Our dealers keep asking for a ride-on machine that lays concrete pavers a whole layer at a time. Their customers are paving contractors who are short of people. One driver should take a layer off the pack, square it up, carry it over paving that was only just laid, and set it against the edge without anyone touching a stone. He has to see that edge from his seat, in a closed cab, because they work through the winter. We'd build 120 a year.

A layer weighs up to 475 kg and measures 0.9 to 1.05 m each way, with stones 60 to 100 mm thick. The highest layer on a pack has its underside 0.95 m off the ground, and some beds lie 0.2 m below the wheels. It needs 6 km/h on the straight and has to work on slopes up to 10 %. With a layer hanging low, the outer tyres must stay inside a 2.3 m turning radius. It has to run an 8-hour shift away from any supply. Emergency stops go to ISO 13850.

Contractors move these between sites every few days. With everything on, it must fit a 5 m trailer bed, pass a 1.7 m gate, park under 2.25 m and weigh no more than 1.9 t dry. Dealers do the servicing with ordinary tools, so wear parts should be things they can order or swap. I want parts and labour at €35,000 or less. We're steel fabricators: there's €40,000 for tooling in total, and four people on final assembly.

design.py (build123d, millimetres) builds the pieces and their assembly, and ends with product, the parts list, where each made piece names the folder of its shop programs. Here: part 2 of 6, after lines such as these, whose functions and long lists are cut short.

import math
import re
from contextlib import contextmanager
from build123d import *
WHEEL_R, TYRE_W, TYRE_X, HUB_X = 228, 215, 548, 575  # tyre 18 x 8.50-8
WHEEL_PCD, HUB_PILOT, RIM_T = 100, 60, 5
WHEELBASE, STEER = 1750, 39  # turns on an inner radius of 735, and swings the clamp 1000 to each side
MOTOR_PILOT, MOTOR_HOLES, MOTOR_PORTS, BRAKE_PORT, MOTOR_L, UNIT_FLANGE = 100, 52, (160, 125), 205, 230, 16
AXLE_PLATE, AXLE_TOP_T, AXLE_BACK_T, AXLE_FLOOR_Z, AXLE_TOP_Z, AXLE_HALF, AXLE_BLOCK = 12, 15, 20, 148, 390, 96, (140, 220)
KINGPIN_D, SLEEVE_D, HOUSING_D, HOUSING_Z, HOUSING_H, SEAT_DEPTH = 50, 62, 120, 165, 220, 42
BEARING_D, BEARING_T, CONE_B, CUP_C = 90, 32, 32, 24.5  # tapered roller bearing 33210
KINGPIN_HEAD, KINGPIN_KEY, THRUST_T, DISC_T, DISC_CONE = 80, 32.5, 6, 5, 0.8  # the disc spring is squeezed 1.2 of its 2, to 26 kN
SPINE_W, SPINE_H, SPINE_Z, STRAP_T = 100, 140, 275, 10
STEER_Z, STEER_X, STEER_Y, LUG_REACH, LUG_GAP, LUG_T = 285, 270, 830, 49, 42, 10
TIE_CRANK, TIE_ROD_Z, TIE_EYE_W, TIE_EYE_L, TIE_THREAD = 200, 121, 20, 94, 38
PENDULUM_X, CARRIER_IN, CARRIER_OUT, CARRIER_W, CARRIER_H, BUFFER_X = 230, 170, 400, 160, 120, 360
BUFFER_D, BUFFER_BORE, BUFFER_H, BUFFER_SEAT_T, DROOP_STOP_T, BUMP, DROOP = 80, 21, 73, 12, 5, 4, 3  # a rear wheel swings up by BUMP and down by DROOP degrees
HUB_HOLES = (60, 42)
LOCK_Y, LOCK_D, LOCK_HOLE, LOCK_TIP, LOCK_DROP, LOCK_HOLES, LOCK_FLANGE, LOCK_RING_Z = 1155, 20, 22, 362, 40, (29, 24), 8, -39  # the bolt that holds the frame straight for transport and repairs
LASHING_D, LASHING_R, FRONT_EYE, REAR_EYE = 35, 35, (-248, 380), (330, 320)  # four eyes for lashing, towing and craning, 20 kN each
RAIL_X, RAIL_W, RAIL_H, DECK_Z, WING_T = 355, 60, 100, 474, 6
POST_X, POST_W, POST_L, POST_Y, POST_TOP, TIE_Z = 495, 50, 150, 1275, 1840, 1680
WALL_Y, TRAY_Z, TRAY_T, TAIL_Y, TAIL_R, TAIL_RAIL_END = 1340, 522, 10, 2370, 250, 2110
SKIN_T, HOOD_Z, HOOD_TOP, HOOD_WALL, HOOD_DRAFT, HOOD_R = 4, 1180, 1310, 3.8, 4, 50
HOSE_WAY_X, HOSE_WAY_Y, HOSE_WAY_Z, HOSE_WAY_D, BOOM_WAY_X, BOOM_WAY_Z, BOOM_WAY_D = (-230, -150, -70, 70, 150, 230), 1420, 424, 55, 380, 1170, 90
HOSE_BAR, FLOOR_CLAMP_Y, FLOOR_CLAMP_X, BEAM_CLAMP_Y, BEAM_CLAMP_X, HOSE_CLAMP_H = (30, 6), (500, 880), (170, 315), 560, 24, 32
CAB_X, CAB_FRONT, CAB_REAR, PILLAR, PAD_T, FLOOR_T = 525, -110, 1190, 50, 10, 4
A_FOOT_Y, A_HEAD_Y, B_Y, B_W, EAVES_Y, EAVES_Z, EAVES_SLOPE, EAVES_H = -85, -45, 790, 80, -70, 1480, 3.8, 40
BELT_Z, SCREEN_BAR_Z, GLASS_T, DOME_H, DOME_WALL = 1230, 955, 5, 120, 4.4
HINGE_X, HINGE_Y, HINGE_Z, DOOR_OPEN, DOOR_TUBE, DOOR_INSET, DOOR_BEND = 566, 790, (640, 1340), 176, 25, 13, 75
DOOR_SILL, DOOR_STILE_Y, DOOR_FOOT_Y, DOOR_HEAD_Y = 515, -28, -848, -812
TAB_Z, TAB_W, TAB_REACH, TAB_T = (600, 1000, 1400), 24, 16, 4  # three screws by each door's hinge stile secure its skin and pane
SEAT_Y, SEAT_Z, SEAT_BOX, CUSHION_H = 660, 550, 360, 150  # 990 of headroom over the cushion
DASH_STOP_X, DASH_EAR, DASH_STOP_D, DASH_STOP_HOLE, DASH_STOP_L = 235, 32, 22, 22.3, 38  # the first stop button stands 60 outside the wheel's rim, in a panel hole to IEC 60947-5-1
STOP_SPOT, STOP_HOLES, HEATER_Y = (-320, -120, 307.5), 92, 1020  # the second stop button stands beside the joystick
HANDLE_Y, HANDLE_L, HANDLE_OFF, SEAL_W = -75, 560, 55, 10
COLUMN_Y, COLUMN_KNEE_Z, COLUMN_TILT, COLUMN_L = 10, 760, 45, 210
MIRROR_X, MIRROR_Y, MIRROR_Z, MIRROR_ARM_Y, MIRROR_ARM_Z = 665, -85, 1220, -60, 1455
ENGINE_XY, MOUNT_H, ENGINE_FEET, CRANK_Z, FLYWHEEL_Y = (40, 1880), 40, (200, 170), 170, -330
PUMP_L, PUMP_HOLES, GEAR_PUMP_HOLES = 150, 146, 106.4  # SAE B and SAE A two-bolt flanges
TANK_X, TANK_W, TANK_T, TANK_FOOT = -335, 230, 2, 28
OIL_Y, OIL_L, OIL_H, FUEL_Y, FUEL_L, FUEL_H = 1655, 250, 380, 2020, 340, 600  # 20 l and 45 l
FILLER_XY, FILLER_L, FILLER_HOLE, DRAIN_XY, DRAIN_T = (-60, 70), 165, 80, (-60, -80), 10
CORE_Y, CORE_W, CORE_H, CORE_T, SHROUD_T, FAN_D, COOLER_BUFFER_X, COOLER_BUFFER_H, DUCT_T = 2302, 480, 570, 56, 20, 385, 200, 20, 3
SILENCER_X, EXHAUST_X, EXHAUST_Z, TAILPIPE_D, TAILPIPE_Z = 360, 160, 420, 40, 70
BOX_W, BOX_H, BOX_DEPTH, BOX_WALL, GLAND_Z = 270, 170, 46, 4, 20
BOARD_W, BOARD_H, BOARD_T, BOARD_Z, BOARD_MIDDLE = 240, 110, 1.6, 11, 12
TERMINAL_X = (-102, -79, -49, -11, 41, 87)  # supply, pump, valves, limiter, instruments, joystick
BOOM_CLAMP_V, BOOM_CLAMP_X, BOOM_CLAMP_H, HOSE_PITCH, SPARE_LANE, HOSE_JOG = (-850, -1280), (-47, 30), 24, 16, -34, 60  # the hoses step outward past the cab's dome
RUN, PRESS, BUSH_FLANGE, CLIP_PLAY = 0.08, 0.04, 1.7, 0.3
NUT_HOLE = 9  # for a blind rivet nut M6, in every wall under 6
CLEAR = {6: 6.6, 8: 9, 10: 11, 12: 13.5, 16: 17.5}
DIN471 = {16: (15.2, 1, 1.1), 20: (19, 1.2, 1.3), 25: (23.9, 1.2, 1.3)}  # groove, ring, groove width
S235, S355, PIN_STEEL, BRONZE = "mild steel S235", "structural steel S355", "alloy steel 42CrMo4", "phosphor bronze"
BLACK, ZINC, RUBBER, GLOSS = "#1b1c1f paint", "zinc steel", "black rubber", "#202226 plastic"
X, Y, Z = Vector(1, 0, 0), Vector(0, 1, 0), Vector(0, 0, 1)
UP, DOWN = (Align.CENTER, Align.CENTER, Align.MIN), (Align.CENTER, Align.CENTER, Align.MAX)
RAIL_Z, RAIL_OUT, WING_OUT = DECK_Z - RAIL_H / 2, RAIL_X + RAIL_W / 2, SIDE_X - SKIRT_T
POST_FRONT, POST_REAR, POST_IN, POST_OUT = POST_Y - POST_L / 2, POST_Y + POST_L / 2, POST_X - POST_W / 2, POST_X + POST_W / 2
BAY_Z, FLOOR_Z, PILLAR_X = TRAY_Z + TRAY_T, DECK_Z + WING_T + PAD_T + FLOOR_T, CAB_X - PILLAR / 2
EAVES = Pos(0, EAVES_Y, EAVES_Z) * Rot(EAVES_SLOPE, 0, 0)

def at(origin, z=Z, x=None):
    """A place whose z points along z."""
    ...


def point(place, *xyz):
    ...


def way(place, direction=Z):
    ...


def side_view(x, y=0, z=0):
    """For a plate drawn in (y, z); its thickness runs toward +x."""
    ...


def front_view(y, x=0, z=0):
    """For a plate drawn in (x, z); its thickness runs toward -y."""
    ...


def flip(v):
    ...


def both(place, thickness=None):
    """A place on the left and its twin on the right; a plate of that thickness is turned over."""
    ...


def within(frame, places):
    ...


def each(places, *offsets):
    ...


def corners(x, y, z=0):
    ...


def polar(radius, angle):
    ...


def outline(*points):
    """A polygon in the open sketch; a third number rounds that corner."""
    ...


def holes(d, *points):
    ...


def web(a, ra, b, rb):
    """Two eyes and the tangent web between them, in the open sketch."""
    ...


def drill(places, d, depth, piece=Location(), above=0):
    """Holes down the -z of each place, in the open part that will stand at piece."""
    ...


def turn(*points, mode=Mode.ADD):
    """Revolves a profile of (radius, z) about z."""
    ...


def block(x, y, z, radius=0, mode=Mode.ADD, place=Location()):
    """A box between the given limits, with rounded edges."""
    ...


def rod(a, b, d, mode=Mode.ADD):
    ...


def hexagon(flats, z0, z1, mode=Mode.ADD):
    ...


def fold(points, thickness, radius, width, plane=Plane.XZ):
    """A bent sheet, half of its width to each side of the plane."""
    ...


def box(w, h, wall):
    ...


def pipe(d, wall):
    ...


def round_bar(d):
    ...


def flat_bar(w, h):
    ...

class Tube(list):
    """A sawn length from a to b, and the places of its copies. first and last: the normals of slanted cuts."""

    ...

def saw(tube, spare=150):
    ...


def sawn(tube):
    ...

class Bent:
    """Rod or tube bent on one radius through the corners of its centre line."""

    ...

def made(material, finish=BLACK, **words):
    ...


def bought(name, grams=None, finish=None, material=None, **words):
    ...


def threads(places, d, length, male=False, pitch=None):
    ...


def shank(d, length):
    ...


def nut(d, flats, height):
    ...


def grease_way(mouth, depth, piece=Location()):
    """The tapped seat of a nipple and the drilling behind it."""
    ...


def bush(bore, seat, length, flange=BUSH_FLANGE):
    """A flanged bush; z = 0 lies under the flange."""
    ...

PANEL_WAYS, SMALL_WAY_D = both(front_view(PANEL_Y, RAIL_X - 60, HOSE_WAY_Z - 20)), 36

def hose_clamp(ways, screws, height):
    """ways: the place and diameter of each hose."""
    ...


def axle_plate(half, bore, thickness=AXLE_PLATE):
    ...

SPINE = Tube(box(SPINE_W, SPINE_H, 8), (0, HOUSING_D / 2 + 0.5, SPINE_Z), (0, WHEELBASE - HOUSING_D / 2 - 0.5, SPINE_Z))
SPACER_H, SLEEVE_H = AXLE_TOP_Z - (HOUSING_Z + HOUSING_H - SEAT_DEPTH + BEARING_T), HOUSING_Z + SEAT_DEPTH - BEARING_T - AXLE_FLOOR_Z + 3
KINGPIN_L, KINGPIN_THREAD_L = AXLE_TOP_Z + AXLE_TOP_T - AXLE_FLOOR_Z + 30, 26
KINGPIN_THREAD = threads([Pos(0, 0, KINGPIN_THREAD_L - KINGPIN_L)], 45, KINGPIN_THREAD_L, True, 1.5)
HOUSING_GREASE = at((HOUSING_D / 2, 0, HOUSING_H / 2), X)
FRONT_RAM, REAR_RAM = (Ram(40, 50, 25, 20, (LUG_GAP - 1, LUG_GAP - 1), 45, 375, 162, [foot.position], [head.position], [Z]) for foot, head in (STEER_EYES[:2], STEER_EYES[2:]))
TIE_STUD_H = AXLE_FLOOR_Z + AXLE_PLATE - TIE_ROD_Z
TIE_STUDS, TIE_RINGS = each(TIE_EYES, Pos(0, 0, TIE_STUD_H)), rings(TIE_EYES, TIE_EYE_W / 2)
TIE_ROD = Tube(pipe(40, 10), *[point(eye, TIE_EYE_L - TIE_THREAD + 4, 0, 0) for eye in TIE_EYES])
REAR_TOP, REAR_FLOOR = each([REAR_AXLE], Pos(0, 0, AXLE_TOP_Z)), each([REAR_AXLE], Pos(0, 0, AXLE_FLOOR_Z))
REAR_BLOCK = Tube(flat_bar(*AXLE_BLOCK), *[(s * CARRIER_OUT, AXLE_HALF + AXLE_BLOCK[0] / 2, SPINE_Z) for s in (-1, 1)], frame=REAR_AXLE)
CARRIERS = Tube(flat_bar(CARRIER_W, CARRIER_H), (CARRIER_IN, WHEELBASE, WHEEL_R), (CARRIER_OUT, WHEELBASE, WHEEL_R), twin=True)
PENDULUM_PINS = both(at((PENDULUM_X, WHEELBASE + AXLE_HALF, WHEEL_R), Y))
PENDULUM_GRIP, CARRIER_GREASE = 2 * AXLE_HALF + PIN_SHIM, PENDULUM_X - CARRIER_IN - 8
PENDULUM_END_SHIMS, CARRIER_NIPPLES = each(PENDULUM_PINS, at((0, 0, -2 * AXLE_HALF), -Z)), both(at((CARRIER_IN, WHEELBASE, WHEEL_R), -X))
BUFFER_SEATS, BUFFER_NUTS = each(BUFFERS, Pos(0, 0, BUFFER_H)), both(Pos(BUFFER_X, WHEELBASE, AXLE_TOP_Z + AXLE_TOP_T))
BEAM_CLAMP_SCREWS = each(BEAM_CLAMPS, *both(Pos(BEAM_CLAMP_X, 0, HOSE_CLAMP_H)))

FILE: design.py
@made(S355)
def make_centre_beam():
    with BuildPart() as p:
        saw(SPINE)
        drill([Pos(0, LOCK_Y, SPINE_Z + SPINE_H / 2)], LOCK_HOLE, 12, SPINE[0])
        drill(BEAM_CLAMP_SCREWS, 6, HOSE_CLAMP_H + 12, SPINE[0])
    return p.part


@bought("hose clamp, two ways of 13, with cover plate", 85, "black plastic", "PP")
def make_beam_hose_clamp():
    return hose_clamp([(s * HOSE_PITCH / 2, 13) for s in (1, -1)], (-BEAM_CLAMP_X, BEAM_CLAMP_X), HOSE_CLAMP_H)


@made(S355)
def make_beam_strap():
    with BuildPart() as p:
        with BuildSketch():
            web((0, 0), HOUSING_D / 2 + 22, (0, 230), 30)
            holes(HOUSING_D + 0.3, (0, 0))
        extrude(amount=STRAP_T)
    return p.part


def housing(seat_d):
    outside, seat, bore = HOUSING_D / 2, seat_d / 2, BEARING_D / 2 - 5
    half = [(bore, SEAT_DEPTH), (seat, SEAT_DEPTH), (seat, BEARING_D / 2 + 1 - seat), (BEARING_D / 2 + 1, 0), (outside - 1, 0), (outside, 1)]
    with BuildPart() as p:
        turn(*half, *[(r, HOUSING_H - z) for r, z in half[::-1]])
    return p.part


@made(S355)
def make_pivot_housing():
    with BuildPart() as p:
        add(housing(BEARING_D - PRESS / 2))
        grease_way(HOUSING_GREASE, 25)
    return p.part


@bought("tapered roller bearing 33210", 300, "steel", "bearing steel 100Cr6")
def make_bearing_cup():
    with BuildPart() as p:
        turn((38, 0), (BEARING_D / 2, 0), (BEARING_D / 2, CUP_C), (42, CUP_C))
    return p.part


@bought("tapered roller bearing 33210", 560, "steel", "bearing steel 100Cr6")
def make_bearing_cone():
    low = BEARING_T - CONE_B
    with BuildPart() as p:
        turn((KINGPIN_D / 2, low), (37.9, low), (41.9, CUP_C), (34, BEARING_T), (KINGPIN_D / 2, BEARING_T))
    return p.part


@bought("shaft seal 62x90x8", 40, RUBBER, "rubber NBR")
def make_pivot_seal():
    with BuildPart() as p:
        turn((SLEEVE_D / 2, 2), (37, 6), (42, 6), (42, 0), (BEARING_D / 2, 0), (BEARING_D / 2, 8), (36, 8), (SLEEVE_D / 2, 5))
    return p.part


def distance_ring(height):
    bore, outside = KINGPIN_D / 2, (SLEEVE_D - 0.05) / 2
    with BuildPart() as p:
        turn((bore + 0.5, 0), (outside - 0.5, 0), (outside, 1), (outside, height - 0.5), (outside - 0.5, height), (bore + 0.5, height), (bore, height - 0.5), (bore, 0.5))
    return p.part


@made("steel C45", ZINC)
def make_pivot_spacer():
    return distance_ring(SPACER_H)


@made("steel C45", ZINC)
def make_pivot_sleeve():
    return distance_ring(SLEEVE_H)


@made(PIN_STEEL, ZINC, threads=KINGPIN_THREAD)
def make_kingpin():
    r, head, shoulder = (KINGPIN_D - 0.02) / 2, KINGPIN_HEAD / 2, KINGPIN_THREAD_L + 4 - KINGPIN_L
    with BuildPart() as p:
        turn((0, 8), (head - 1, 8), (head, 7), (head, 0), (r, 0), (r, shoulder + 1), (r - 1, shoulder), (21.3, shoulder), (21.3, shoulder - 4), (22.5, shoulder - 4),
             (22.5, 1.2 - KINGPIN_L), (21.3, -KINGPIN_L), (0, -KINGPIN_L))
        drill([Pos(KINGPIN_KEY, 0, 8)], 8.5, 8)  # a dowel holds it while the nut is drawn up
    return p.part


@made(S355, ZINC)
def make_thrust_washer():  # carries the disc spring's rim
    with BuildPart() as p:
        Cylinder(46, THRUST_T, align=UP)
        Hole(23)
    return p.part


@bought("disc spring DIN 2093 A90", 185, "blackened steel", "spring steel")
def make_disc_spring():
    with BuildPart() as p:
        turn((45, 0), (45, DISC_T), (23, DISC_T + DISC_CONE), (23, DISC_CONE))
    return p.part


@bought("self-locking shaft nut GUK M45x1.5", 135, ZINC, "steel", threads=threads([Pos(0, 0, 12)], 45, 12, pitch=1.5))
def make_lock_nut():
    with BuildPart() as p:
        with BuildSketch():
            Circle(32.5)
            holes(45, (0, 0))
            with PolarLocations(32.5, 4):
                Rectangle(5, 6, mode=Mode.SUBTRACT)
        extrude(amount=12)
    return p.part


@made(S355)
def make_steering_lug():
    with BuildPart() as p:
        with BuildSketch():
            outline((-LUG_REACH, -35), (24, -22, 20), (24, 22, 20), (-LUG_REACH, 35))
            holes(20, (0, 0))
        extrude(amount=LUG_T)
    return p.part


@bought(FRONT_RAM.name + " and stroke sensor 5 V", 4000, BLACK, "steel")
def make_front_steering_barrel():
    return FRONT_RAM.barrel()


@bought(FRONT_RAM.name + " and stroke sensor 5 V", 2400, "chrome", "steel")
def make_front_steering_rod():
    return FRONT_RAM.piston()


@bought(REAR_RAM.name, 3800, BLACK, "steel")
def make_rear_steering_barrel():
    return REAR_RAM.barrel()


@bought(REAR_RAM.name, 2400, "chrome", "steel")
def make_rear_steering_rod():
    return REAR_RAM.piston()


@made(S355)
def make_tie_stud():  # plug welded in an axle's floor
    r, (groove, _, width) = (25 - RUN) / 2, DIN471[25]
    shoulder, ring = TIE_EYE_W / 2 - TIE_STUD_H + 0.1, -TIE_EYE_W / 2 - TIE_STUD_H - CLIP_PLAY
    with BuildPart() as p:
        turn((0, 0), (11.5, 0), (12.5, -1), (12.5, -AXLE_PLATE), (19.5, -AXLE_PLATE), (19.5, shoulder + 6), (15.5, shoulder + 2), (15.5, shoulder), (r, shoulder), (r, ring), (groove / 2, ring), (groove / 2, ring - width),
             (r, ring - width), (r, ring - 5), (r - 1, ring - 6), (0, ring - 6))
    return p.part


@made(S355, threads=threads([at((0, 0, 0), -X), at((TIE_ROD.length, 0, 0), X)], 24, TIE_THREAD + 12, pitch=2))
def make_tie_rod():
    with BuildPart() as p:
        saw(TIE_ROD)
        drill([at((0, 0, 0), -X), at((TIE_ROD.length, 0, 0), X)], 24, TIE_THREAD + 12)
    return p.part


@bought("rod end DIN ISO 12240-4 E 25, maintenance-free, M24x2 shank", 560, ZINC, "steel", threads=threads([at((TIE_EYE_L, 0, 0), X)], 24, TIE_THREAD + 12, True, 2))
def make_rod_end():
    with BuildPart() as p:
        Cylinder(32, TIE_EYE_W - 3)
        Cylinder(15, TIE_EYE_W)
        rod((26, 0, 0), (TIE_EYE_L, 0, 0), 24)
        Hole(12.5)
    return p.part


@made(S355, threads=threads(both(Pos(BUFFER_X, 0, AXLE_TOP_T)), 16, AXLE_TOP_T))
def make_rear_axle_top():
    with BuildPart() as p:
        axle_plate(CARRIER_OUT + 10, KINGPIN_D, AXLE_TOP_T)
        drill([Pos(KINGPIN_KEY, 0, AXLE_TOP_T)], 8, AXLE_TOP_T)
        drill(BUFFER_NUTS, 16, AXLE_TOP_T, REAR_TOP[0])
    return p.part


@made(S355)
def make_rear_axle_floor():
    with BuildPart() as p:
        axle_plate(2 * PENDULUM_X - CARRIER_IN, SLEEVE_D)
        drill(TIE_STUDS[1:], 25.3, AXLE_PLATE, REAR_FLOOR[0])
    return p.part


@made(S235)
def make_rear_axle_block():  # the axle's solid back is the counterweight to the load
    with BuildPart() as p:
        saw(REAR_BLOCK)
        drill(each(PENDULUM_PINS, Pos(0, 0, AXLE_BLOCK[0])), 32, AXLE_BLOCK[0], REAR_BLOCK[0])  # the pendulum pins come out through these
    return p.part


@made(S355)
def make_lashing_eye():
    eye = LASHING_R + 8
    with BuildPart() as p:
        with BuildSketch():
            outline((0, -50), (eye + LASHING_R, -30, 30), (eye + LASHING_R, 30, 30), (0, 50))
            holes(LASHING_D, (eye, 0))
        extrude(amount=AXLE_PLATE)
    return p.part


@made(S355)
def make_droop_stop():
    with BuildPart() as p:
        with BuildSketch():
            RectangleRounded(30, CARRIER_W + 4, 3)
        extrude(amount=DROOP_STOP_T)
    return p.part


@made(S355)
def make_rear_axle_cheek():
    inside, bottom, top = CARRIER_IN - PENDULUM_X, AXLE_FLOOR_Z + AXLE_PLATE - WHEEL_R, AXLE_TOP_Z - WHEEL_R
    with BuildPart() as p:
        with BuildSketch():
            outline((inside, bottom), (-inside, bottom), (CARRIER_OUT - PENDULUM_X, top - 30, 30), (CARRIER_OUT - PENDULUM_X, top), (inside, top))
            holes(20, (0, 0))
        extrude(amount=AXLE_PLATE)
    return p.part


@made(S355)
def make_wheel_carrier():
    with BuildPart() as p:
        saw(CARRIERS)
        drill(PENDULUM_PINS[:1], 25, 2 * AXLE_HALF, CARRIERS[0])
        drill(HUB_SCREWS[:4], 12, UNIT_FLANGE + 31, CARRIERS[0])
        grease_way(CARRIER_NIPPLES[0], CARRIER_GREASE, CARRIERS[0])
    return p.part


@made(BRONZE, "bronze")
def make_carrier_bush():
    return bush(20, 25, 30)


@bought("polyurethane compression spring ISO 10069 80 x 21 x 80, fitted at 73", 440, "#b0352a rubber", "TPU")
def make_pendulum_spring():  # 1300 N/mm: the unladen wheel's 3.7 kN squeeze it as drawn
    with BuildPart() as p:
        Cylinder(BUFFER_D / 2, BUFFER_H, align=UP)
        Hole(BUFFER_BORE / 2)
    return p.part


@made(S355, ZINC)
def make_spring_seat():
    r, pilot = BUFFER_D / 2 - 1, BUFFER_BORE / 2 - 0.5
    with BuildPart() as p:
        turn((0, -40), (pilot - 1, -40), (pilot, -39), (pilot, 0), (r, 0), (r, BUFFER_SEAT_T - 1), (r - 1, BUFFER_SEAT_T), (0, BUFFER_SEAT_T))
        drill([Pos(0, 0, BUFFER_SEAT_T)], 16.5, 5)
    return p.part


# ---------------------------------------------------------------- Wheels

MOTOR_X = RAIL_OUT + AXLE_PLATE
MOTORS, MOTOR_SHAFTS = both(at((MOTOR_X, 0, WHEEL_R), X, Z)), both(at((HUB_X, 0, WHEEL_R), X, Z))
MOTOR_SCREWS = each(MOTORS, *corners(MOTOR_HOLES, MOTOR_HOLES, UNIT_FLANGE))
STUBS, HUBS = both(at((CARRIER_OUT, WHEELBASE, WHEEL_R), X)), both(at((HUB_X, WHEELBASE, WHEEL_R), X, Z))
HUB_SCREWS = each(STUBS, *corners(*HUB_HOLES, UNIT_FLANGE))
RIMS, TYRES = each(MOTOR_SHAFTS + HUBS, Location()), each(MOTOR_SHAFTS + HUBS, Pos(0, 0, TYRE_X - HUB_X))
WHEEL_HOLES = [Pos(polar(WHEEL_PCD / 2, 90 * k)) for k in range(4)]
WHEEL_BOLTS = each(RIMS, *each(WHEEL_HOLES, Pos(0, 0, RIM_T)))
WHEEL_MOTOR = "orbital wheel motor 315 cm3, 175 bar, with hub flange and multi-disc brake of 900 N m, applied by springs and released by 20 bar or, for towing, by its release screw"
HUB_UNIT, WHEEL = "stub axle with hub and sealed bearings, 1000 kg", "wheel 18x8.50-8, ten ply, 1000 kg at 10 km/h, 4 x 100 with 60 degree cone seats"


def bearing_nose(reach):
    """The fixed housing that a hub runs in."""
    turn((0, 0), (48, 0), (48, reach - 60), (42, reach - 18), (25.1, reach - 18), (25.1, reach - 60), (35.1, reach - 60), (35.1, reach - 90), (0, reach - 90))


def hub():
    with BuildPart() as p:
        turn((0, 16), (HUB_PILOT / 2 - 4, 16), (HUB_PILOT / 2 - 0.1, 10), (HUB_PILOT / 2 - 0.1, 0), (62, 0), (62, -15), (25, -15), (25, -60.1), (35, -60.1), (35, -89.9), (0, -89.9))
        drill(WHEEL_HOLES, 14, 15)
    return p.part


@bought(WHEEL_MOTOR, 14500, BLACK, "cast iron")
def make_wheel_motor():
    with BuildPart() as p:
        with BuildSketch():
            RectangleRounded(2 * MOTOR_HOLES + 30, 2 * MOTOR_HOLES + 30, 15)
            holes(CLEAR[12], *corners(MOTOR_HOLES, MOTOR_HOLES))
        extrude(amount=UNIT_FLANGE)
        bearing_nose(HUB_X - MOTOR_X)
        turn((0, 0), (MOTOR_PILOT / 2 - 0.05, 0), (MOTOR_PILOT / 2 - 0.05, -14), (46, -16), (46, -105), (44, -105), (44, -180), (46, -180),
             (46, 2 - MOTOR_L), (44, -MOTOR_L), (0, -MOTOR_L))
        for z, d in zip((*MOTOR_PORTS, BRAKE_PORT), (24, 24, 16)):
            rod((0, 0, -z), (48, 0, -z), d)
    return p.part


@bought(WHEEL_MOTOR, 3500, "steel", "steel", threads=threads(WHEEL_HOLES, 14, 15, pitch=1.5))
def make_motor_hub():
    return hub()


@bought(HUB_UNIT, 6500, BLACK, "steel")
def make_stub_axle():
    with BuildPart() as p:
        with BuildSketch():
            RectangleRounded(2 * HUB_HOLES[0] + 28, 2 * HUB_HOLES[1] + 28, 14)
            holes(CLEAR[12], *corners(*HUB_HOLES))
        extrude(amount=UNIT_FLANGE)
        bearing_nose(HUB_X - CARRIER_OUT)
    return p.part


@bought(HUB_UNIT, 3500, "steel", "steel", threads=threads(WHEEL_HOLES, 14, 15, pitch=1.5))
def make_rear_hub():
    return hub()


@bought(WHEEL, 4200, BLACK, "steel")
def make_rim():
    mid = TYRE_X - HUB_X
    with BuildPart() as p:
        turn((HUB_PILOT / 2, 0), (88, 0), (88, mid - 45), (98, mid - 60), (98, mid - 90), (112, mid - 94), (116, mid - 94), (116, mid - 89), (101.5, mid - 87),
             (101.5, mid + 87), (116, mid + 89), (116, mid + 94), (112, mid + 94), (98, mid + 90), (97, mid + 62), (84, 16), (72, RIM_T), (HUB_PILOT / 2, RIM_T))
        drill(WHEEL_HOLES, 15, 1, above=6)
        with Locations(*each(WHEEL_HOLES, Pos(0, 0, RIM_T))):
            add(wheel_cone(), mode=Mode.SUBTRACT)
    return p.part


def wheel_cone():
    """The 60 degree cone of a wheel bolt and its seat; z = 0 lies on the rim's face."""
    return Pos(0, 0, 0.5 - RIM_T) * Solid.make_cone(7.5, 7.5 + 7 * math.tan(math.radians(30)), 7)


@bought("wheel bolt M14x1.5 x 16, 60 degree cone, 10.9", 60, ZINC, "steel", threads=threads([Pos(0, 0, -RIM_T)], 14, 16, True, 1.5))
def make_wheel_bolt():
    with BuildPart() as p:
        shank(14, RIM_T + 16)
        add(wheel_cone())
        hexagon(19, 2.5, 16)
    return p.part


@bought(WHEEL, 6500, "#2b2c2f rubber", "rubber NR")
def make_tyre():
    half = [(101.5, 87), (116, 89), (135, TYRE_W / 2 - 3, 30), (180, TYRE_W / 2, 60), (WHEEL_R - 4, TYRE_W / 2 - 10, 34), (WHEEL_R, 40, 150)]
    with BuildPart() as p:
        turn(*half, *[(c[0], -c[1], *c[2:]) for c in half[::-1]])
        with Locations(*[Rot(0, 0, 12 * k) * Pos(WHEEL_R - 6, 0, s * (TYRE_W / 2 - 14)) * Rot(0, s * 45, 0) for k in range(30) for s in (1, -1)]):
            Box(60, 7, 20, mode=Mode.SUBTRACT)
    return p.part


# ---------------------------------------------------------------- Cab

def eaves(y):
    """The height of the roof rails' underside."""
    return EAVES_Z + (y - EAVES_Y) * math.tan(math.radians(EAVES_SLOPE))


def pillar(section, foot, head):
    return Tube(section, (PILLAR_X, foot, FLOOR_Z), (PILLAR_X, head, eaves(head)), Y, Z, way(EAVES), twin=True)


CAB_L, CAB_IN = CAB_REAR - EAVES_Y, CAB_X - PILLAR
CAB_PADS = [p for y in (-40, 1080) for p in both(Pos(RAIL_OUT + 32, y, DECK_Z + WING_T))]
CAB_SCREWS, CAB_NUTS = each(CAB_PADS, Pos(0, 0, PAD_T + FLOOR_T)), each(CAB_PADS, at((0, 0, -WING_T), -Z))
FLOOR_RIB_Y = (SEAT_Y - 140, SEAT_Y + 140)
FLOOR_PADS = [p for y in (110, *FLOOR_RIB_Y) for p in both(Pos(RAIL_X - 5, y, DECK_Z + WING_T))]
FLOOR_RIBS = Tube(box(30, 30, 3), *[(s * (RAIL_X - 36), FLOOR_RIB_Y[0], FLOOR_Z - FLOOR_T - 15) for s in (-1, 1)], more=[(0, FLOOR_RIB_Y[1] - FLOOR_RIB_Y[0], 0)])
CAB_FLOOR = [Pos(0, 0, FLOOR_Z - FLOOR_T)]
A_PILLARS = pillar(box(PILLAR, PILLAR, 3), A_FOOT_Y, A_HEAD_Y)
B_PILLARS = pillar(box(PILLAR, B_W, 3), B_Y, B_Y)
C_PILLARS = pillar(box(PILLAR, PILLAR, 3), CAB_REAR - PILLAR / 2, CAB_REAR - PILLAR / 2)
ROOF_RAILS = Tube(box(PILLAR, EAVES_H, 3), (PILLAR_X, 0, EAVES_H / 2), (PILLAR_X, CAB_L, EAVES_H / 2), frame=EAVES, twin=True)
HEADERS = Tube(box(PILLAR, EAVES_H, 3), (-CAB_IN, PILLAR / 2 + 2, EAVES_H / 2), (CAB_IN, PILLAR / 2 + 2, EAVES_H / 2), frame=EAVES, more=[(0, CAB_L - PILLAR - 2, 0)])
SCREEN_UP = way(A_PILLARS[0], X)
SCREEN = at(Vector(0, A_FOOT_Y, FLOOR_Z) + SCREEN_UP.cross(X) * -PILLAR / 2, X.cross(SCREEN_UP), X)  # on the pillars' front faces
SCREEN_SILL = Tube(box(PILLAR, PILLAR, 3), (-CAB_IN, A_FOOT_Y + 2, FLOOR_Z + PILLAR / 2), (CAB_IN, A_FOOT_Y + 2, FLOOR_Z + PILLAR / 2))
SCREEN_BAR = Tube(box(20, 20, 2), (-CAB_IN, SCREEN_BAR_Z - FLOOR_Z, -10), (CAB_IN, SCREEN_BAR_Z - FLOOR_Z, -10), frame=SCREEN)
LOWER_SCREEN, UPPER_SCREEN = each([SCREEN], Pos(0, 42, 0)), each([SCREEN], Pos(0, SCREEN_BAR_Z - FLOOR_Z + 4, 0))
REAR_WALL, REAR_PANE = [at((0, CAB_REAR, FLOOR_Z), Y, -X)], [at((0, CAB_REAR, BELT_Z + 3), Y, -X)]
SIDE_PANELS, SIDE_PANES = both(side_view(CAB_X, B_Y + 14, FLOOR_Z), SKIN_T), both(side_view(CAB_X, B_Y + 14, BELT_Z + 3), GLASS_T)
CAB_ROOF = each([EAVES], Pos(0, CAB_L / 2, EAVES_H))
CAB_ROOF_SCREWS = each(CAB_ROOF, *corners(PILLAR_X, CAB_L / 2 - 200, DOME_WALL))
SEAT_BASE, SEAT = [Pos(0, SEAT_Y, FLOOR_Z)], [Pos(0, SEAT_Y, SEAT_Z)]
SEAT_SCREWS = [s for y in (-120, 120) for s in both(at((SEAT_BOX / 2 + 4, SEAT_Y + y, SEAT_Z - 30), X))]
JOYSTICK, STOP_SEAT = each(SEAT, Pos(-280, -190, 330)), at(STOP_SPOT, -X, -Y)
STOP_TAPS = each([STOP_SEAT], Pos(STOP_HOLES / 2, 0, 0), Pos(-STOP_HOLES / 2, 0, 0))
STOP_BUTTON, STOP_SCREWS = each(SEAT, STOP_SEAT), each(each(SEAT, *STOP_TAPS), Pos(0, 0, 4))
COLUMN_FOOT, COLUMN_KNEE = Vector(0, COLUMN_Y, FLOOR_Z), Vector(0, COLUMN_Y, COLUMN_KNEE_Z)
COLUMN_WAY = Z.rotate(Axis.X, -COLUMN_TILT)
COLUMN_END = COLUMN_KNEE + COLUMN_WAY * COLUMN_L
COLUMN_POST = Tube(box(120, 80, 3), COLUMN_FOOT, COLUMN_KNEE, Y, last=Z + COLUMN_WAY)
COLUMN_NECK = Tube(box(120, 80, 3), COLUMN_KNEE, COLUMN_END, Y, first=Z + COLUMN_WAY)
COLUMN_STAY = Tube(box(80, 30, 3), (0, A_FOOT_Y + 2 + PILLAR / 2, FLOOR_Z + 28), (0, COLUMN_Y - 40, FLOOR_Z + 28))
DASH = [at(COLUMN_END, COLUMN_WAY)]
STEERING_UNIT, STEERING_SHAFT, STEERING_WHEEL = each(DASH, Pos(0, 0, 4)), each(DASH, Pos(0, 0, 4)), each(DASH, Pos(0, 0, 164))
WHEEL_NUT = each(STEERING_WHEEL, Pos(0, 0, 24))
INSTRUMENTS = each(DASH, Pos(0, 100, 4))
DASH_STOP, DASH_STOP_NUT = each(DASH, Pos(DASH_STOP_X, 0, 4)), each(DASH, at((DASH_STOP_X, 0, 0), -Z))
DASH_SCREWS = each(STEERING_UNIT, Pos(74, 0, 4), Pos(-74, 0, 4)) + each(INSTRUMENTS, Pos(104, 0, 4), Pos(-104, 0, 4))
PEDALS, HEATER, EXTINGUISHER = both(Pos(190, 110, FLOOR_Z)), [Pos(HOSE_WAY_X[2], HEATER_Y, FLOOR_Z)], [Pos(405, 760, FLOOR_Z)]
FLOOR_WAYS = [Pos(0, COLUMN_Y + 70, FLOOR_Z), Pos(HOSE_WAY_X[3], SEAT_Y + SEAT_BOX / 2 + 30, FLOOR_Z), Pos(0, LOCK_Y, FLOOR_Z)]
FLOOR_SCREWS = each(PEDALS, Pos(62, 0, 4), Pos(-62, 0, 4)) + each(HEATER, Pos(108, 0, 4), Pos(-108, 0, 4)) + each(EXTINGUISHER, Pos(0, 58, 4), Pos(0, -58, 4))
MIRROR_ARM = Bent(round_bar(14), [(0, 0, 0), (55, 0, 0), (MIRROR_X - CAB_X, MIRROR_Y - 39 - MIRROR_ARM_Y, -30), (MIRROR_X - CAB_X, MIRROR_Y - 39 - MIRROR_ARM_Y, MIRROR_Z - MIRROR_ARM_Z - 20)], 28)
MIRROR_ARM_RIGHT = Bent(MIRROR_ARM.section, [flip(p) for p in MIRROR_ARM.points], MIRROR_ARM.radius)
LEFT_MIRROR_ARM, RIGHT_MIRROR_ARM = [Pos(CAB_X, MIRROR_ARM_Y, MIRROR_ARM_Z)], [Pos(-CAB_X, MIRROR_ARM_Y, MIRROR_ARM_Z)]
MIRRORS, MIRROR_TAP = [Pos(s * MIRROR_X, MIRROR_Y, MIRROR_Z) for s in (1, -1)], [at((22, -39, 0), X)]
MIRROR_CAP_TAPS = both(front_view(-54, 13, 10))
MIRROR_SCREWS, MIRROR_CAP_SCREWS = each(each(MIRRORS, *MIRROR_TAP), Pos(0, 0, 1)), each(MIRRORS, *MIRROR_CAP_TAPS)


@bought("rubber mounting pad 50 x 10", 22, RUBBER, "rubber NR")
def make_cab_pad():
    with BuildPart() as p:
        Cylinder(25, PAD_T, align=UP)
        Hole(CLEAR[10] / 2)
    return p.part

@made(S235)
def make_cab_floor():
    with BuildPart() as p:
        with BuildSketch():
            outline((-CAB_X, CAB_FRONT - 2, 5), (CAB_X, CAB_FRONT - 2, 5), (CAB_X, CAB_REAR, 5), (-CAB_X, CAB_REAR, 5))
            with Locations((0, COLUMN_Y)):
                RectangleRounded(96, 50, 15, mode=Mode.SUBTRACT)  # ways for hoses and harness
            holes(60, HEATER[0].position - Z * FLOOR_Z)
        extrude(amount=FLOOR_T)
        drill(FLOOR_WAYS, SMALL_WAY_D, FLOOR_T, CAB_FLOOR[0])
        drill(CAB_SCREWS, CLEAR[10], FLOOR_T, CAB_FLOOR[0])
        drill(FLOOR_SCREWS, NUT_HOLE, 4 + FLOOR_T, CAB_FLOOR[0])
    return p.part


@made(S235)
def make_front_pillar():
    return sawn(A_PILLARS)


@made(S235)
def make_door_pillar():
    return sawn(B_PILLARS)


@made(S235)
def make_rear_pillar():
    return sawn(C_PILLARS)


@made(S235)
def make_roof_rail():
    with BuildPart() as p:
        saw(ROOF_RAILS)
        drill([EAVES * Pos(PILLAR_X, CAB_L / 2 + y, EAVES_H) for y in (200 - CAB_L / 2, CAB_L / 2 - 200)], NUT_HOLE, 8, ROOF_RAILS[0])
    return p.part


@made(S235)
def make_header():
    return sawn(HEADERS)


@made(S235)
def make_screen_sill():
    return sawn(SCREEN_SILL)


@made(S235)
def make_screen_bar():
    return sawn(SCREEN_BAR)


def pane(thickness, *points):
    with BuildPart() as p:
        with BuildSketch():
            outline(*points)
        extrude(amount=thickness)
    return p.part


def square_pane(thickness, half, height):
    return pane(thickness, (-half, 0, 12), (half, 0, 12), (half, height, 12), (-half, height, 12))


@bought("toughened glass pane 990 x 418 x 5", 5200, "clear", "glass")
def make_lower_screen():
    return square_pane(GLASS_T, CAB_IN + 20, SCREEN_BAR_Z - FLOOR_Z - 46)


@bought("toughened glass pane 990 x 520 x 5", 6400, "clear", "glass")
def make_upper_screen():
    return square_pane(GLASS_T, CAB_IN + 20, EAVES_Z - SCREEN_BAR_Z - 5)


@bought("toughened glass pane 1010 x 325 x 5", 4100, "clear", "glass")
def make_rear_pane():
    return square_pane(GLASS_T, CAB_IN + 30, 325)


@bought("toughened glass pane 370 x 330 x 5", 1500, "clear", "glass")
def make_side_pane():
    length, front, rear = CAB_REAR - B_Y - 22, eaves(B_Y) - BELT_Z + 18, eaves(CAB_REAR) - BELT_Z + 18
    return pane(GLASS_T, (0, 0, 12), (length, 0, 12), (length, rear, 12), (0, front, 12))


@made(S235)
def make_rear_wall():
    return square_pane(1.5, CAB_IN + 30, BELT_Z - FLOOR_Z)


@made("ASA", GLOSS)
def make_side_panel():
    length, height = CAB_REAR - B_Y - 22, BELT_Z - FLOOR_Z
    return pane(SKIN_T, (0, 0, 8), (length, 0, 8), (length, height, 8), (0, height, 8))


def dome(inset):
    """The cab roof's crown on a thick base, inset under its outer face."""
    with BuildPart() as p:
        with BuildSketch(Plane.XY.offset(-10)):
            RectangleRounded(2 * (CAB_IN + 12 - inset * 1.15), CAB_L - 40 - 2.3 * inset, 190 - inset * 1.15)
        extrude(amount=DOME_H + 10 - inset, taper=30)
        fillet(p.edges().group_by(Axis.Z)[-1], 100 - inset)
        block((-CAB_X - 60, CAB_X + 60), (-CAB_L / 2 - 60, CAB_L / 2 + 60), (-40, DOME_WALL - inset))
        fillet(p.faces().filter_by(Plane.XY).sort_by()[1].inner_wires()[0].edges(), 8 + inset)
    return p.part


@made("ASA", GLOSS)
def make_cab_roof():
    with BuildPart() as p:
        add(dome(0))
        Box(2 * CAB_X + 10, CAB_L + 20, DOME_H + 10, align=UP, mode=Mode.INTERSECT)
        add(dome(DOME_WALL), mode=Mode.SUBTRACT)
        drill(CAB_ROOF_SCREWS, CLEAR[6], DOME_WALL, CAB_ROOF[0])
    return p.part


@made(S235)
def make_floor_rib():
    return sawn(FLOOR_RIBS)


@made(S235)
def make_seat_base():
    half, top = SEAT_BOX / 2 - 1.5, SEAT_Z - FLOOR_Z - 1.5
    with BuildPart() as p:
        fold([(-half, 0), (-half, top), (half, top), (half, 0)], 3, 4, SEAT_BOX)
        drill(SEAT_SCREWS, NUT_HOLE, 10, SEAT_BASE[0])
    return p.part


@bought("low suspension seat, 80 mm travel, with armrests, lap belt and seat switch", 19000, "#232427 plastic", threads=threads([Pos(-280, -190, 330)], 12, 16) + threads(STOP_TAPS, 6, 12))
def make_seat():
    half = SEAT_BOX / 2
    with BuildPart() as p:
        fold([(-half - 2.2, -45), (-half - 2.2, 2), (half + 2.2, 2), (half + 2.2, -45)], 3.6, 2, SEAT_BOX - 40)
        block((-half + 8, half - 8), (-160, 160), (0, 4))
        block((-160, 160), (-155, 155), (3, 85), 15)
        block((-235, 235), (-260, 200), (CUSHION_H - 75, CUSHION_H), 32)
        block((-225, 225), (-50, 50), (0, 565), 42, place=Pos(0, 185, CUSHION_H - 45) * Rot(-10, 0, 0))
        for s in (1, -1):
            block((s * 245 - 18, s * 245 + 18), (70, 130), (CUSHION_H - 50, CUSHION_H + 30), 8)  # the belt's reel and buckle
            block((s * 280 - 40, s * 280 + 40), (-240 if s < 0 else -110, 240), (285, 330), 14)
            rod((s * 200, 215, 305), (s * 280, 215, 305), 30)
        drill(SEAT_SCREWS, CLEAR[6], 6, SEAT[0])
        drill(JOYSTICK, 12, 16, SEAT[0])
        drill(STOP_TAPS, 6, 12)
    return p.part


@bought("joystick 5 V with a Hall axis for turning and four buttons", 520, "black plastic", threads=threads([Location()], 12, 14, True))
def make_joystick():
    with BuildPart() as p:
        turn((0, -14), (6, -14), (6, 0), (25, 0), (25, 10), (11, 45), (17, 70, 20), (18, 115), (26, 135, 10), (22, 158, 8), (0, 160))
    return p.part


@made(S235)
def make_column_post():
    return sawn(COLUMN_POST)


@made(S235)
def make_column_stay():  # takes a pull on the wheel to the sill
    return sawn(COLUMN_STAY)


@made(S235)
def make_column_neck():
    return sawn(COLUMN_NECK)


@made(S235)
def make_dash_plate():
    with BuildPart() as p:
        with BuildSketch():
            outline((-90, -55, 20), (90, -55, 20), (DASH_STOP_X + DASH_EAR, -DASH_EAR, 25), (DASH_STOP_X + DASH_EAR, DASH_EAR, 25), (125, 60, 30), (125, 145, 20), (-125, 145, 20), (-125, 60, 30))
            holes(DASH_STOP_HOLE, (DASH_STOP_X, 0))
            SlotOverall(80, 24, mode=Mode.SUBTRACT)  # ways for hoses and harness
            with Locations((0, 77)):
                SlotOverall(56, 30, mode=Mode.SUBTRACT)
        extrude(amount=4)
        drill(DASH_SCREWS, NUT_HOLE, 10, DASH[0])
    return p.part


STEERING = "hydrostatic steering unit 200 cm3 with column"


@bought(STEERING, 6500, BLACK, "cast iron")
def make_steering_unit():
    with BuildPart() as p:
        with BuildSketch():
            SlotOverall(172, 50)
            holes(CLEAR[6], (74, 0), (-74, 0))
        extrude(amount=4)
        block((-42, 42), (-45, 45), (0, 105), 8)
        rod((0, 0, 100), (0, 0, 155), 44)
        turn((0, 60), (15.1, 60), (15.1, 90), (11.1, 90), (11.1, 155), (0, 155), mode=Mode.SUBTRACT)
    return p.part


@bought(STEERING, 450, "steel", "steel", threads=threads([Pos(0, 0, 198)], 12, 15, True))
def make_steering_shaft():
    with BuildPart() as p:
        turn((0, 60.1), (15, 60.1), (15, 89.9), (11, 89.9), (11, 160), (6, 160), (6, 198), (0, 198))
        hexagon(16, 160, 183)
    return p.part


@bought("steering wheel 350 with knob", 1100, "black plastic", "PP")
def make_steering_wheel():
    with BuildPart() as p:
        Cylinder(38, 24, align=UP)
        with BuildSketch(Plane.XZ), Locations((160, 45)):
            RectangleRounded(30, 30, 13)
        revolve(axis=Axis.Z)
        for angle in (35, 145, 270):
            rod(polar(28, angle) + Z * 12, polar(158, angle) + Z * 43, 18)
        rod(polar(160, 115) + Z * 47, polar(160, 115) + Z * 100, 20)
        hexagon(16.1, 0, 24, Mode.SUBTRACT)
    return p.part


@bought("instrument pod 12 V with counters, warning lamps, engine speed knob, key, horn and parking switches", 900, "#34363a plastic")
def make_instruments():
    with BuildPart() as p:
        with BuildSketch():
            SlotOverall(232, 40)
            holes(CLEAR[6], (104, 0), (-104, 0))
        extrude(amount=4)
        block((-90, 90), (-40, 40), (0, 60), 10)
        for x, d, h in ((-55, 22, 72), (0, 52, 64), (55, 22, 72)):
            rod((x, 0, 50), (x, 0, h), d)
    return p.part


@bought("emergency stop button ISO 13850 for a panel, latching mushroom 40 with a break contact", 60, "#c4161c plastic", threads=threads([Location()], DASH_STOP_D, 16, True, 1.5))
def make_dash_stop_button():  # the left palm strikes it beside the wheel, from the seat or through the door
    r = DASH_STOP_D / 2
    with BuildPart() as p:
        turn((0, 34), (20, 34, 6), (20, 20), (r, 20), (r, 10), (15, 10), (15, 0), (r, 0), (r, -16), (r - 1.5, -17.5), (r - 1.5, -DASH_STOP_L), (0, -DASH_STOP_L))
    return p.part


@bought("panel nut M22x1.5", 12, ZINC, "steel", threads=threads([Pos(0, 0, 6)], DASH_STOP_D, 6, pitch=1.5))
def make_panel_nut():
    return nut(DASH_STOP_D, 27, 6)


def footed(span, along=X):
    """A unit's foot plate with two screw holes."""
    with BuildSketch() as foot:
        SlotOverall(span + 24, 40, rotation=0 if along == X else 90)
        holes(CLEAR[6], along * span / 2, along * -span / 2)
    extrude(foot.sketch, 4)


@bought("emergency stop station ISO 13850, latching mushroom button 40 with a break contact", 180, "#c4161c plastic")
def make_stop_button():  # the right palm strikes it from above
    with BuildPart() as p:
        footed(STOP_HOLES)
        block((-34, 34), (-30, 22), (0, 68), 4)
        rod((0, 20, 36), (0, 44, 36), 22)
        rod((0, 42, 36), (0, 56, 36), 40)
    return p.part


@bought("rocker pedal with two opposed Hall sensors 5 V", 1300, "black plastic")
def make_pedal():
    with BuildPart() as p:
        footed(124)
        block((-35, 35), (-45, 45), (0, 55), 8)
        block((-48, 48), (-125, 125), (-7, 7), 5, place=Pos(0, 0, 58) * Rot(-15, 0, 0))
    return p.part


@bought("cab heater with blower 12 V 60 W", 2600, "black plastic")
def make_heater():
    with BuildPart() as p:
        footed(216)
        block((-90, 90), (-100, 100), (0, 170), 12)
    return p.part


@bought("fire extinguisher 1 kg in its floor holder", 1900, "#c4161c paint", "steel")
def make_extinguisher():
    with BuildPart() as p:
        footed(116, Y)
        turn((0, 0), (40, 0), (40, 215, 35), (13, 240), (13, 275), (0, 275))
        block((-9, 9), (-55, 20), (268, 284), 4)
    return p.part


@made(S235)
def make_left_mirror_arm():
    return MIRROR_ARM.part()


@made(S235)
def make_right_mirror_arm():
    return MIRROR_ARM_RIGHT.part()


@bought("rear-view mirror 340 x 190 with rod clamp", 850, "#3a3b40 plastic", threads=threads(MIRROR_TAP, 6, 17) + threads(MIRROR_CAP_TAPS, 6, 16))
def make_mirror():
    with BuildPart() as p:
        with BuildSketch(Plane.XZ.offset(-20)):
            RectangleRounded(190, 340, 28)
        extrude(amount=40)
        fillet(p.edges().group_by(Axis.Y)[0], 16)
        block((-22, 22), (-54, -15), (-22, 22), 3)
        rod((0, -39, -20), (0, -39, 25), 14, Mode.SUBTRACT)
        drill(MIRROR_TAP, 6, 22)
        drill(MIRROR_CAP_TAPS, 6, 16)
    return p.part


# ---------------------------------------------------------------- Doors, drawn in (y, z) from the hinge line

DOORS = [Pos(HINGE_X, HINGE_Y, 0) * Rot(0, 0, DOOR_OPEN), Pos(-HINGE_X, HINGE_Y, 0)]


def on_doors(place, thickness=None):
    return [door * p for door, p in zip(DOORS, both(place, thickness))]


def door_front(z):
    return DOOR_FOOT_Y + (DOOR_HEAD_Y - DOOR_FOOT_Y) * (z - DOOR_SILL) / (eaves(HINGE_Y + DOOR_HEAD_Y) - DOOR_SILL)


DOOR_MID, DOOR_BACK = -DOOR_INSET - DOOR_TUBE / 2, DOOR_STILE_Y - DOOR_TUBE / 2
DOOR_TOP = [(y, eaves(HINGE_Y + y)) for y in (DOOR_BACK, DOOR_HEAD_Y)]
HOOP_END = DOOR_BACK - DOOR_TUBE / 2 * math.sin(math.radians(EAVES_SLOPE))
DOOR_HOOP = Bent(box(DOOR_TUBE, DOOR_TUBE, 2), [(HOOP_END, eaves(HINGE_Y + HOOP_END)), DOOR_TOP[1], (DOOR_FOOT_Y, DOOR_SILL), (DOOR_BACK, DOOR_SILL)], DOOR_BEND)
DOOR_HOOPS = on_doors(side_view(DOOR_MID), 0)
DOOR_STILES = Tube(DOOR_HOOP.section, (DOOR_MID, DOOR_STILE_Y, DOOR_SILL - 15), (DOOR_MID, DOOR_STILE_Y, DOOR_TOP[0][1] + 15), Y)
DOOR_BELTS = Tube(DOOR_HOOP.section, (DOOR_MID, DOOR_BACK, BELT_Z), (DOOR_MID, door_front(BELT_Z) + DOOR_TUBE / 2, BELT_Z), last=Vector(0, 1, (door_front(0) - door_front(1))))
DOOR_STILES[:], DOOR_BELTS[:] = on_doors(DOOR_STILES[0]), on_doors(DOOR_BELTS[0])
DOOR_SKINS, DOOR_PANES = on_doors(side_view(-DOOR_INSET), SKIN_T), on_doors(side_view(-DOOR_INSET), GLASS_T)
DOOR_HANDLE = Bent(round_bar(14), [(0, 0), (0, HANDLE_OFF), (-HANDLE_L, HANDLE_OFF), (-HANDLE_L, 0)], 30)
DOOR_HANDLES = on_doors(at((-DOOR_INSET - DOOR_TUBE, HANDLE_Y, BELT_Z), Z, Y), 0)
SEAL_T = HINGE_X - DOOR_INSET - DOOR_TUBE - CAB_X
DOOR_SEALS = on_doors(side_view(CAB_X - HINGE_X), SEAL_T)
DOOR_LATCHES = on_doors(at((-DOOR_INSET, DOOR_HEAD_Y + 75, BELT_Z - 90), -X, Y))
STRIKER_Z = BELT_Z - 90
STRIKER_Y = A_FOOT_Y + PILLAR / 2 / SCREEN_UP.Z + (STRIKER_Z - FLOOR_Z) * SCREEN_UP.Y / SCREEN_UP.Z
LATCH_BUTTON, LATCH_TAPS = 30, [at((0, s * 26, 0), -Z) for s in (1, -1)]
LATCH_SCREWS = each(each(DOOR_LATCHES, *LATCH_TAPS), Pos(0, 0, SKIN_T))
DOOR_TABS = [tab for z in TAB_Z for tab in on_doors(at((-DOOR_INSET, DOOR_BACK - TAB_REACH, z), -X, Y))]
TAB_NUTS = each(DOOR_TABS, Pos(0, 0, TAB_T))
TAB_SCREWS = each(DOOR_TABS[:4], at((0, 0, -SKIN_T), -Z)) + each(DOOR_TABS[4:], at((0, 0, -GLASS_T), -Z))
STRIKERS = Tube(round_bar(12), (CAB_X - 14, STRIKER_Y, STRIKER_Z), (CAB_X - 14, HINGE_Y + DOOR_HEAD_Y + 65, STRIKER_Z), first=SCREEN_UP.cross(X), twin=True)
HINGE_LEAVES = [h for z in HINGE_Z for h in both(at((HINGE_X, HINGE_Y, z), Y, X))]
HINGE_KNUCKLES = [h for z in HINGE_Z for h in on_doors(at((0, 0, z), Y, X))]
KEEPER_Z, KEEPER_T = BELT_Z - 25, 3
DOOR_HOLDERS, KEEPERS = both(at((POST_OUT, POST_Y, KEEPER_Z), X)), on_doors(at((SKIN_T - DOOR_INSET, HINGE_Y - POST_Y, KEEPER_Z), X))
HOLDER_L = round(point(KEEPERS[0], 14, 0, KEEPER_T).X - POST_OUT, 1)
HINGE = "weld-on barrel hinge 80 with 12 mm pin"


@made(S235)
def make_door_hoop():
    return DOOR_HOOP.part()


@made(S235)
def make_door_stile():
    return sawn(DOOR_STILES)


@made(S235)
def make_door_belt():
    return sawn(DOOR_BELTS)


@made(S235)
def make_door_tab():
    with BuildPart() as p:
        with BuildSketch():
            outline((TAB_REACH, -TAB_W / 2), (TAB_REACH, TAB_W / 2), (-TAB_W / 2, TAB_W / 2, 8), (-TAB_W / 2, -TAB_W / 2, 8))
            holes(CLEAR[6], (0, 0))
        extrude(amount=TAB_T)
    return p.part


@made("ASA", GLOSS)
def make_door_skin():
    low, rear = DOOR_SILL - 10, DOOR_STILE_Y + 8
    with BuildPart() as p:
        with BuildSketch():
            outline((rear, low, 8), (rear, BELT_Z - 1), (door_front(BELT_Z) - 10, BELT_Z - 1), (door_front(low) - 10, low, DOOR_BEND + 10))
        extrude(amount=SKIN_T)
        drill(LATCH_SCREWS[:2] + TAB_SCREWS[:4:2], CLEAR[6], SKIN_T, DOOR_SKINS[0])
        drill(each(DOOR_LATCHES[:1], Pos(LATCH_BUTTON, 0, 0)), 23, SKIN_T, DOOR_SKINS[0])
    return p.part


@bought("toughened glass pane 790 x 310 x 5, with one bushed hole", 2800, "clear", "glass")
def make_door_pane():
    rear = DOOR_STILE_Y + 6
    with BuildPart() as p:
        add(pane(GLASS_T, (rear, BELT_Z + 1), (rear, DOOR_TOP[0][1] + 6, 10), (DOOR_HEAD_Y - 6, DOOR_TOP[1][1] + 6, DOOR_BEND + 6), (door_front(BELT_Z) - 6, BELT_Z + 1)))
        drill(TAB_SCREWS[4:5], CLEAR[6], GLASS_T, DOOR_PANES[0])
    return p.part


@made(S235)
def make_door_handle():
    return DOOR_HANDLE.part()


@bought("door seal, self-adhesive sponge rubber 10 x 4, squeezed to 3", 60, RUBBER, "foam")
def make_door_seal():  # along the pillars and the roof rail
    reach, rear = DOOR_TUBE / 2 - 1, DOOR_STILE_Y + SEAL_W / 2
    with BuildPart() as p:
        with BuildSketch():
            outline((rear, 0), (rear, DOOR_TOP[0][1] + reach), (DOOR_HEAD_Y - reach, DOOR_TOP[1][1] + reach, DOOR_BEND + reach), (door_front(0) - reach, 0))
            offset(amount=-SEAL_W, mode=Mode.SUBTRACT)
            split(bisect_by=Plane((0, DOOR_SILL + DOOR_BEND, 0), z_dir=Y))
        extrude(amount=SEAL_T)
    return p.part


@bought("slam latch with inside lever and outside button", 320, "black plastic", threads=threads(LATCH_TAPS, 6, 12))
def make_door_latch():
    with BuildPart() as p:
        block((-42, 55), (-38, 38), (0, 54))
        block((-43, -6), (-6.5, 6.5), (35.5, 55), mode=Mode.SUBTRACT)  # the mouth for the striker
        block((10, 115), (-9, 9), (50, 66), 5)
        rod((LATCH_BUTTON, 0, 0), (LATCH_BUTTON, 0, -SKIN_T - 6), 22)
        drill(LATCH_TAPS, 6, 12)
    return p.part


@made(S235)
def make_striker():
    return sawn(STRIKERS)


@bought(HINGE, 260, BLACK, S235)
def make_hinge_leaf():
    with BuildPart() as p:
        for s in (1, -1):
            rod((0, s * 20.2, 0), (0, s * 40, 0), 20)
            block((CAB_X - HINGE_X, 0), sorted((s * 20.2, s * 40)), (-4, 4))
        block((CAB_X - HINGE_X, CAB_X - HINGE_X + 8), (-40, 40), (-4, 4))
        rod((0, -30, 0), (0, 30, 0), 12)
    return p.part


@bought(HINGE, 140, BLACK, S235)
def make_hinge_knuckle():
    back = DOOR_STILE_Y + DOOR_TUBE / 2
    with BuildPart() as p:
        with BuildSketch(Plane.XZ):
            outline((DOOR_MID, back), (-DOOR_INSET - 1, back), (4, -8), (-6, 0), (DOOR_MID, back + 4))
            Circle(10)
            holes(12.1, (0, 0))
        extrude(amount=20, both=True)
    return p.part


@bought("counter plate 42 x 3 for a door magnet", 32, ZINC, "steel")
def make_door_keeper():
    with BuildPart() as p:
        Cylinder(21, KEEPER_T, align=UP)
    return p.part


@bought("door holder, pot magnet of 80 N on a swivel post with M6 stud", 190, ZINC, "steel", threads=threads([Location()], 6, 10, True))
def make_door_holder():  # it lets go at 60 N on the handle's far end
    with BuildPart() as p:
        turn((0, -10), (3, -10), (3, 0), (18, 0), (14, HOLDER_L, 4), (0, HOLDER_L))
    return p.part


# ---------------------------------------------------------------- Engine bay

ENGINE = [Pos(*ENGINE_XY, BAY_Z + MOUNT_H)]
ENGINE_MOUNTS = each([Pos(*ENGINE_XY, BAY_Z)], *corners(*ENGINE_FEET))
ENGINE_SCREWS = each(ENGINE_MOUNTS, Pos(0, 0, MOUNT_H + 10))
PUMP_SEAT = at((0, FLYWHEEL_Y, CRANK_Z), -Y)
PUMP_TAPS, GEAR_PUMP_TAPS = [PUMP_SEAT * Pos(s * PUMP_HOLES / 2, 0, 0) for s in (1, -1)], [Pos(0, s * GEAR_PUMP_HOLES / 2, PUMP_L) for s in (1, -1)]
PUMP = each(ENGINE, PUMP_SEAT)
GEAR_PUMP = each(PUMP, Pos(0, 0, PUMP_L))
PUMP_SCREWS, GEAR_PUMP_SCREWS = each(each(ENGINE, *PUMP_TAPS), Pos(0, 0, UNIT_FLANGE)), each(each(PUMP, *GEAR_PUMP_TAPS), Pos(0, 0, 10))
RADIATOR, VALVES, BATTERY = [Pos(0, CORE_Y, BAY_Z + COOLER_BUFFER_H)], [Pos(-370, 1425, BAY_Z)], [Pos(360, 1530, BAY_Z)]
FAN_SEAT, FAN_SPAN = at((0, -CORE_T / 2 - SHROUD_T, CORE_H / 2), -Y), FAN_D + 45
FAN_TAPS = each([FAN_SEAT], Pos(FAN_SPAN / 2, 0, 0), Pos(-FAN_SPAN / 2, 0, 0))
FAN, FAN_SCREWS = each(RADIATOR, FAN_SEAT), each(each(RADIATOR, *FAN_TAPS), Pos(0, 0, 4))
COOLER_TAPS = both(at((COOLER_BUFFER_X, 0, 0), -Z)) + both(Pos(COOLER_BUFFER_X, 0, CORE_H))
DUCT_HALF, DUCT_H, DUCT_FRONT = CORE_W / 2 + 6.5, CORE_H + 2 * COOLER_BUFFER_H, CORE_Y - CORE_T / 2
DUCT_L = TAIL_Y - SKIN_T - 2 - DUCT_FRONT
COOLER_BUFFERS, DUCT_TOP, DUCT_SIDES = each(RADIATOR, *COOLER_TAPS), [Pos(0, DUCT_FRONT, BAY_Z + DUCT_H)], both(side_view(DUCT_HALF, DUCT_FRONT, BAY_Z), DUCT_T)
COOLER_FOOT_SCREWS, COOLER_TOP_SCREWS = each(COOLER_BUFFERS[:2], Pos(0, 0, COOLER_BUFFER_H + TRAY_T)), each(COOLER_BUFFERS[2:], Pos(0, 0, COOLER_BUFFER_H + DUCT_T))
SILENCER, SILENCER_OUT, TAILPIPE_BEND_Y = [Pos(SILENCER_X, ENGINE_XY[1], BAY_Z)], 130, 2180
TAILPIPE_RUN = TAILPIPE_BEND_Y - ENGINE_XY[1] - SILENCER_OUT
TAILPIPE = Bent(pipe(TAILPIPE_D, 1.5), [(0, 0, 0), (0, TAILPIPE_RUN, 0), (0, TAILPIPE_RUN + 145, -145)], 2 * TAILPIPE_D)  # it ends behind the rear tyres' sweep
TAILPIPES = each(SILENCER, Pos(0, SILENCER_OUT, TAILPIPE_Z))
BATTERY_STRAP = each(BATTERY, Location())
BATTERY_STOPS = Tube(flat_bar(10, 20), (92.5, -80, 10), (92.5, 80, 10), frame=BATTERY[0], twin=True)
BAY_SCREWS = [s for unit, span in ((VALVES, X * 78), (SILENCER, X * 90), (BATTERY, Y * 160)) for s in each(unit, Pos(span + Z * 4), Pos(Z * 4 - span))]
WALL_UNITS = AIR_FILTER, COOLANT_TANK, CONTROL_BOX, FUSE_BOX, HORN = [[at((x, WALL_Y, z), Y, X)] for x, z in ((260, 990), (40, 1170), (-115, 990), (-380, 960), (-190, 1170))]
WALL_SCREWS = [s for unit, span in zip(WALL_UNITS, (Y * 190, Y * 130, X * (BOX_W + 30), Y * 170, Y * 110)) for s in each(unit, Pos(Z * 4 + span / 2), Pos(Z * 4 - span / 2))]
BOARD_HOLES = [Pos(x, y * (BOARD_H / 2 - 5), 0) for x in (BOARD_W / 2 - 5, BOARD_MIDDLE, 5 - BOARD_W / 2) for y in (1, -1)]
BOARD_SEAT = Pos(0, -15, BOARD_Z)
BOARD_TAPS, LID_TAPS = within(BOARD_SEAT, BOARD_HOLES), corners(BOX_W / 2 - 8, BOX_H / 2 - 8, BOX_DEPTH)
GLAND_TAPS = [at((x, BOX_H / 2, GLAND_Z), Y) for x in TERMINAL_X]
BOARD, BOX_LID, GLANDS = each(CONTROL_BOX, BOARD_SEAT), each(CONTROL_BOX, Pos(0, 0, BOX_DEPTH)), each(CONTROL_BOX, *GLAND_TAPS)
BOARD_SCREWS, LID_SCREWS = each(each(BOARD, *BOARD_HOLES), Pos(0, 0, BOARD_T)), each(each(CONTROL_BOX, *LID_TAPS), Pos(0, 0, BOX_WALL))
OIL_TANK, FUEL_TANK = Pos(TANK_X, OIL_Y, BAY_Z), Pos(TANK_X, FUEL_Y, BAY_Z)
OIL_BASE, FUEL_BASE = [OIL_TANK], [FUEL_TANK]
OIL_WALLS, FUEL_WALLS = (each(base, Pos(0, 0, 4), Pos(0, 0, 4) * Rot(0, 0, 180)) for base in (OIL_BASE, FUEL_BASE))
OIL_LID, FUEL_LID = each(OIL_BASE, Pos(0, 0, 4 + OIL_H - TANK_T)), each(FUEL_BASE, Pos(0, 0, 4 + FUEL_H - TANK_T))
TANK_SCREWS = [s for tank, length in ((OIL_TANK, OIL_L), (FUEL_TANK, FUEL_L)) for s in each([tank], *[Pos(60, k * (length / 2 + TANK_FOOT / 2 + 2), 4) for k in (1, -1)])]
TANK_NECKS = each(OIL_LID + FUEL_LID, Pos(0, 0, TANK_T))
RETURN_FILTER, FUEL_PICKUP = each(TANK_NECKS[:1], Pos(0, 0, 25)), each(TANK_NECKS[1:], Pos(0, 0, 25))
FILLER_PIPE = Tube(pipe(60, 3), (*FILLER_XY, TANK_T), (*FILLER_XY, TANK_T + FILLER_L), Y, frame=FUEL_LID[0])
FILLER_NECKS = each(OIL_LID, Pos(*FILLER_XY, TANK_T)) + each(FUEL_LID, Pos(*FILLER_XY, TANK_T + FILLER_L))
OIL_CAP, FUEL_CAP = each(FILLER_NECKS[:1], Pos(0, 0, 25)), each(FILLER_NECKS[1:], Pos(0, 0, 25))
DRAIN_BOSSES = each(OIL_BASE + FUEL_BASE, at((*DRAIN_XY, 0), -Z))
DRAIN_PLUGS = each(DRAIN_BOSSES, Pos(0, 0, DRAIN_T))
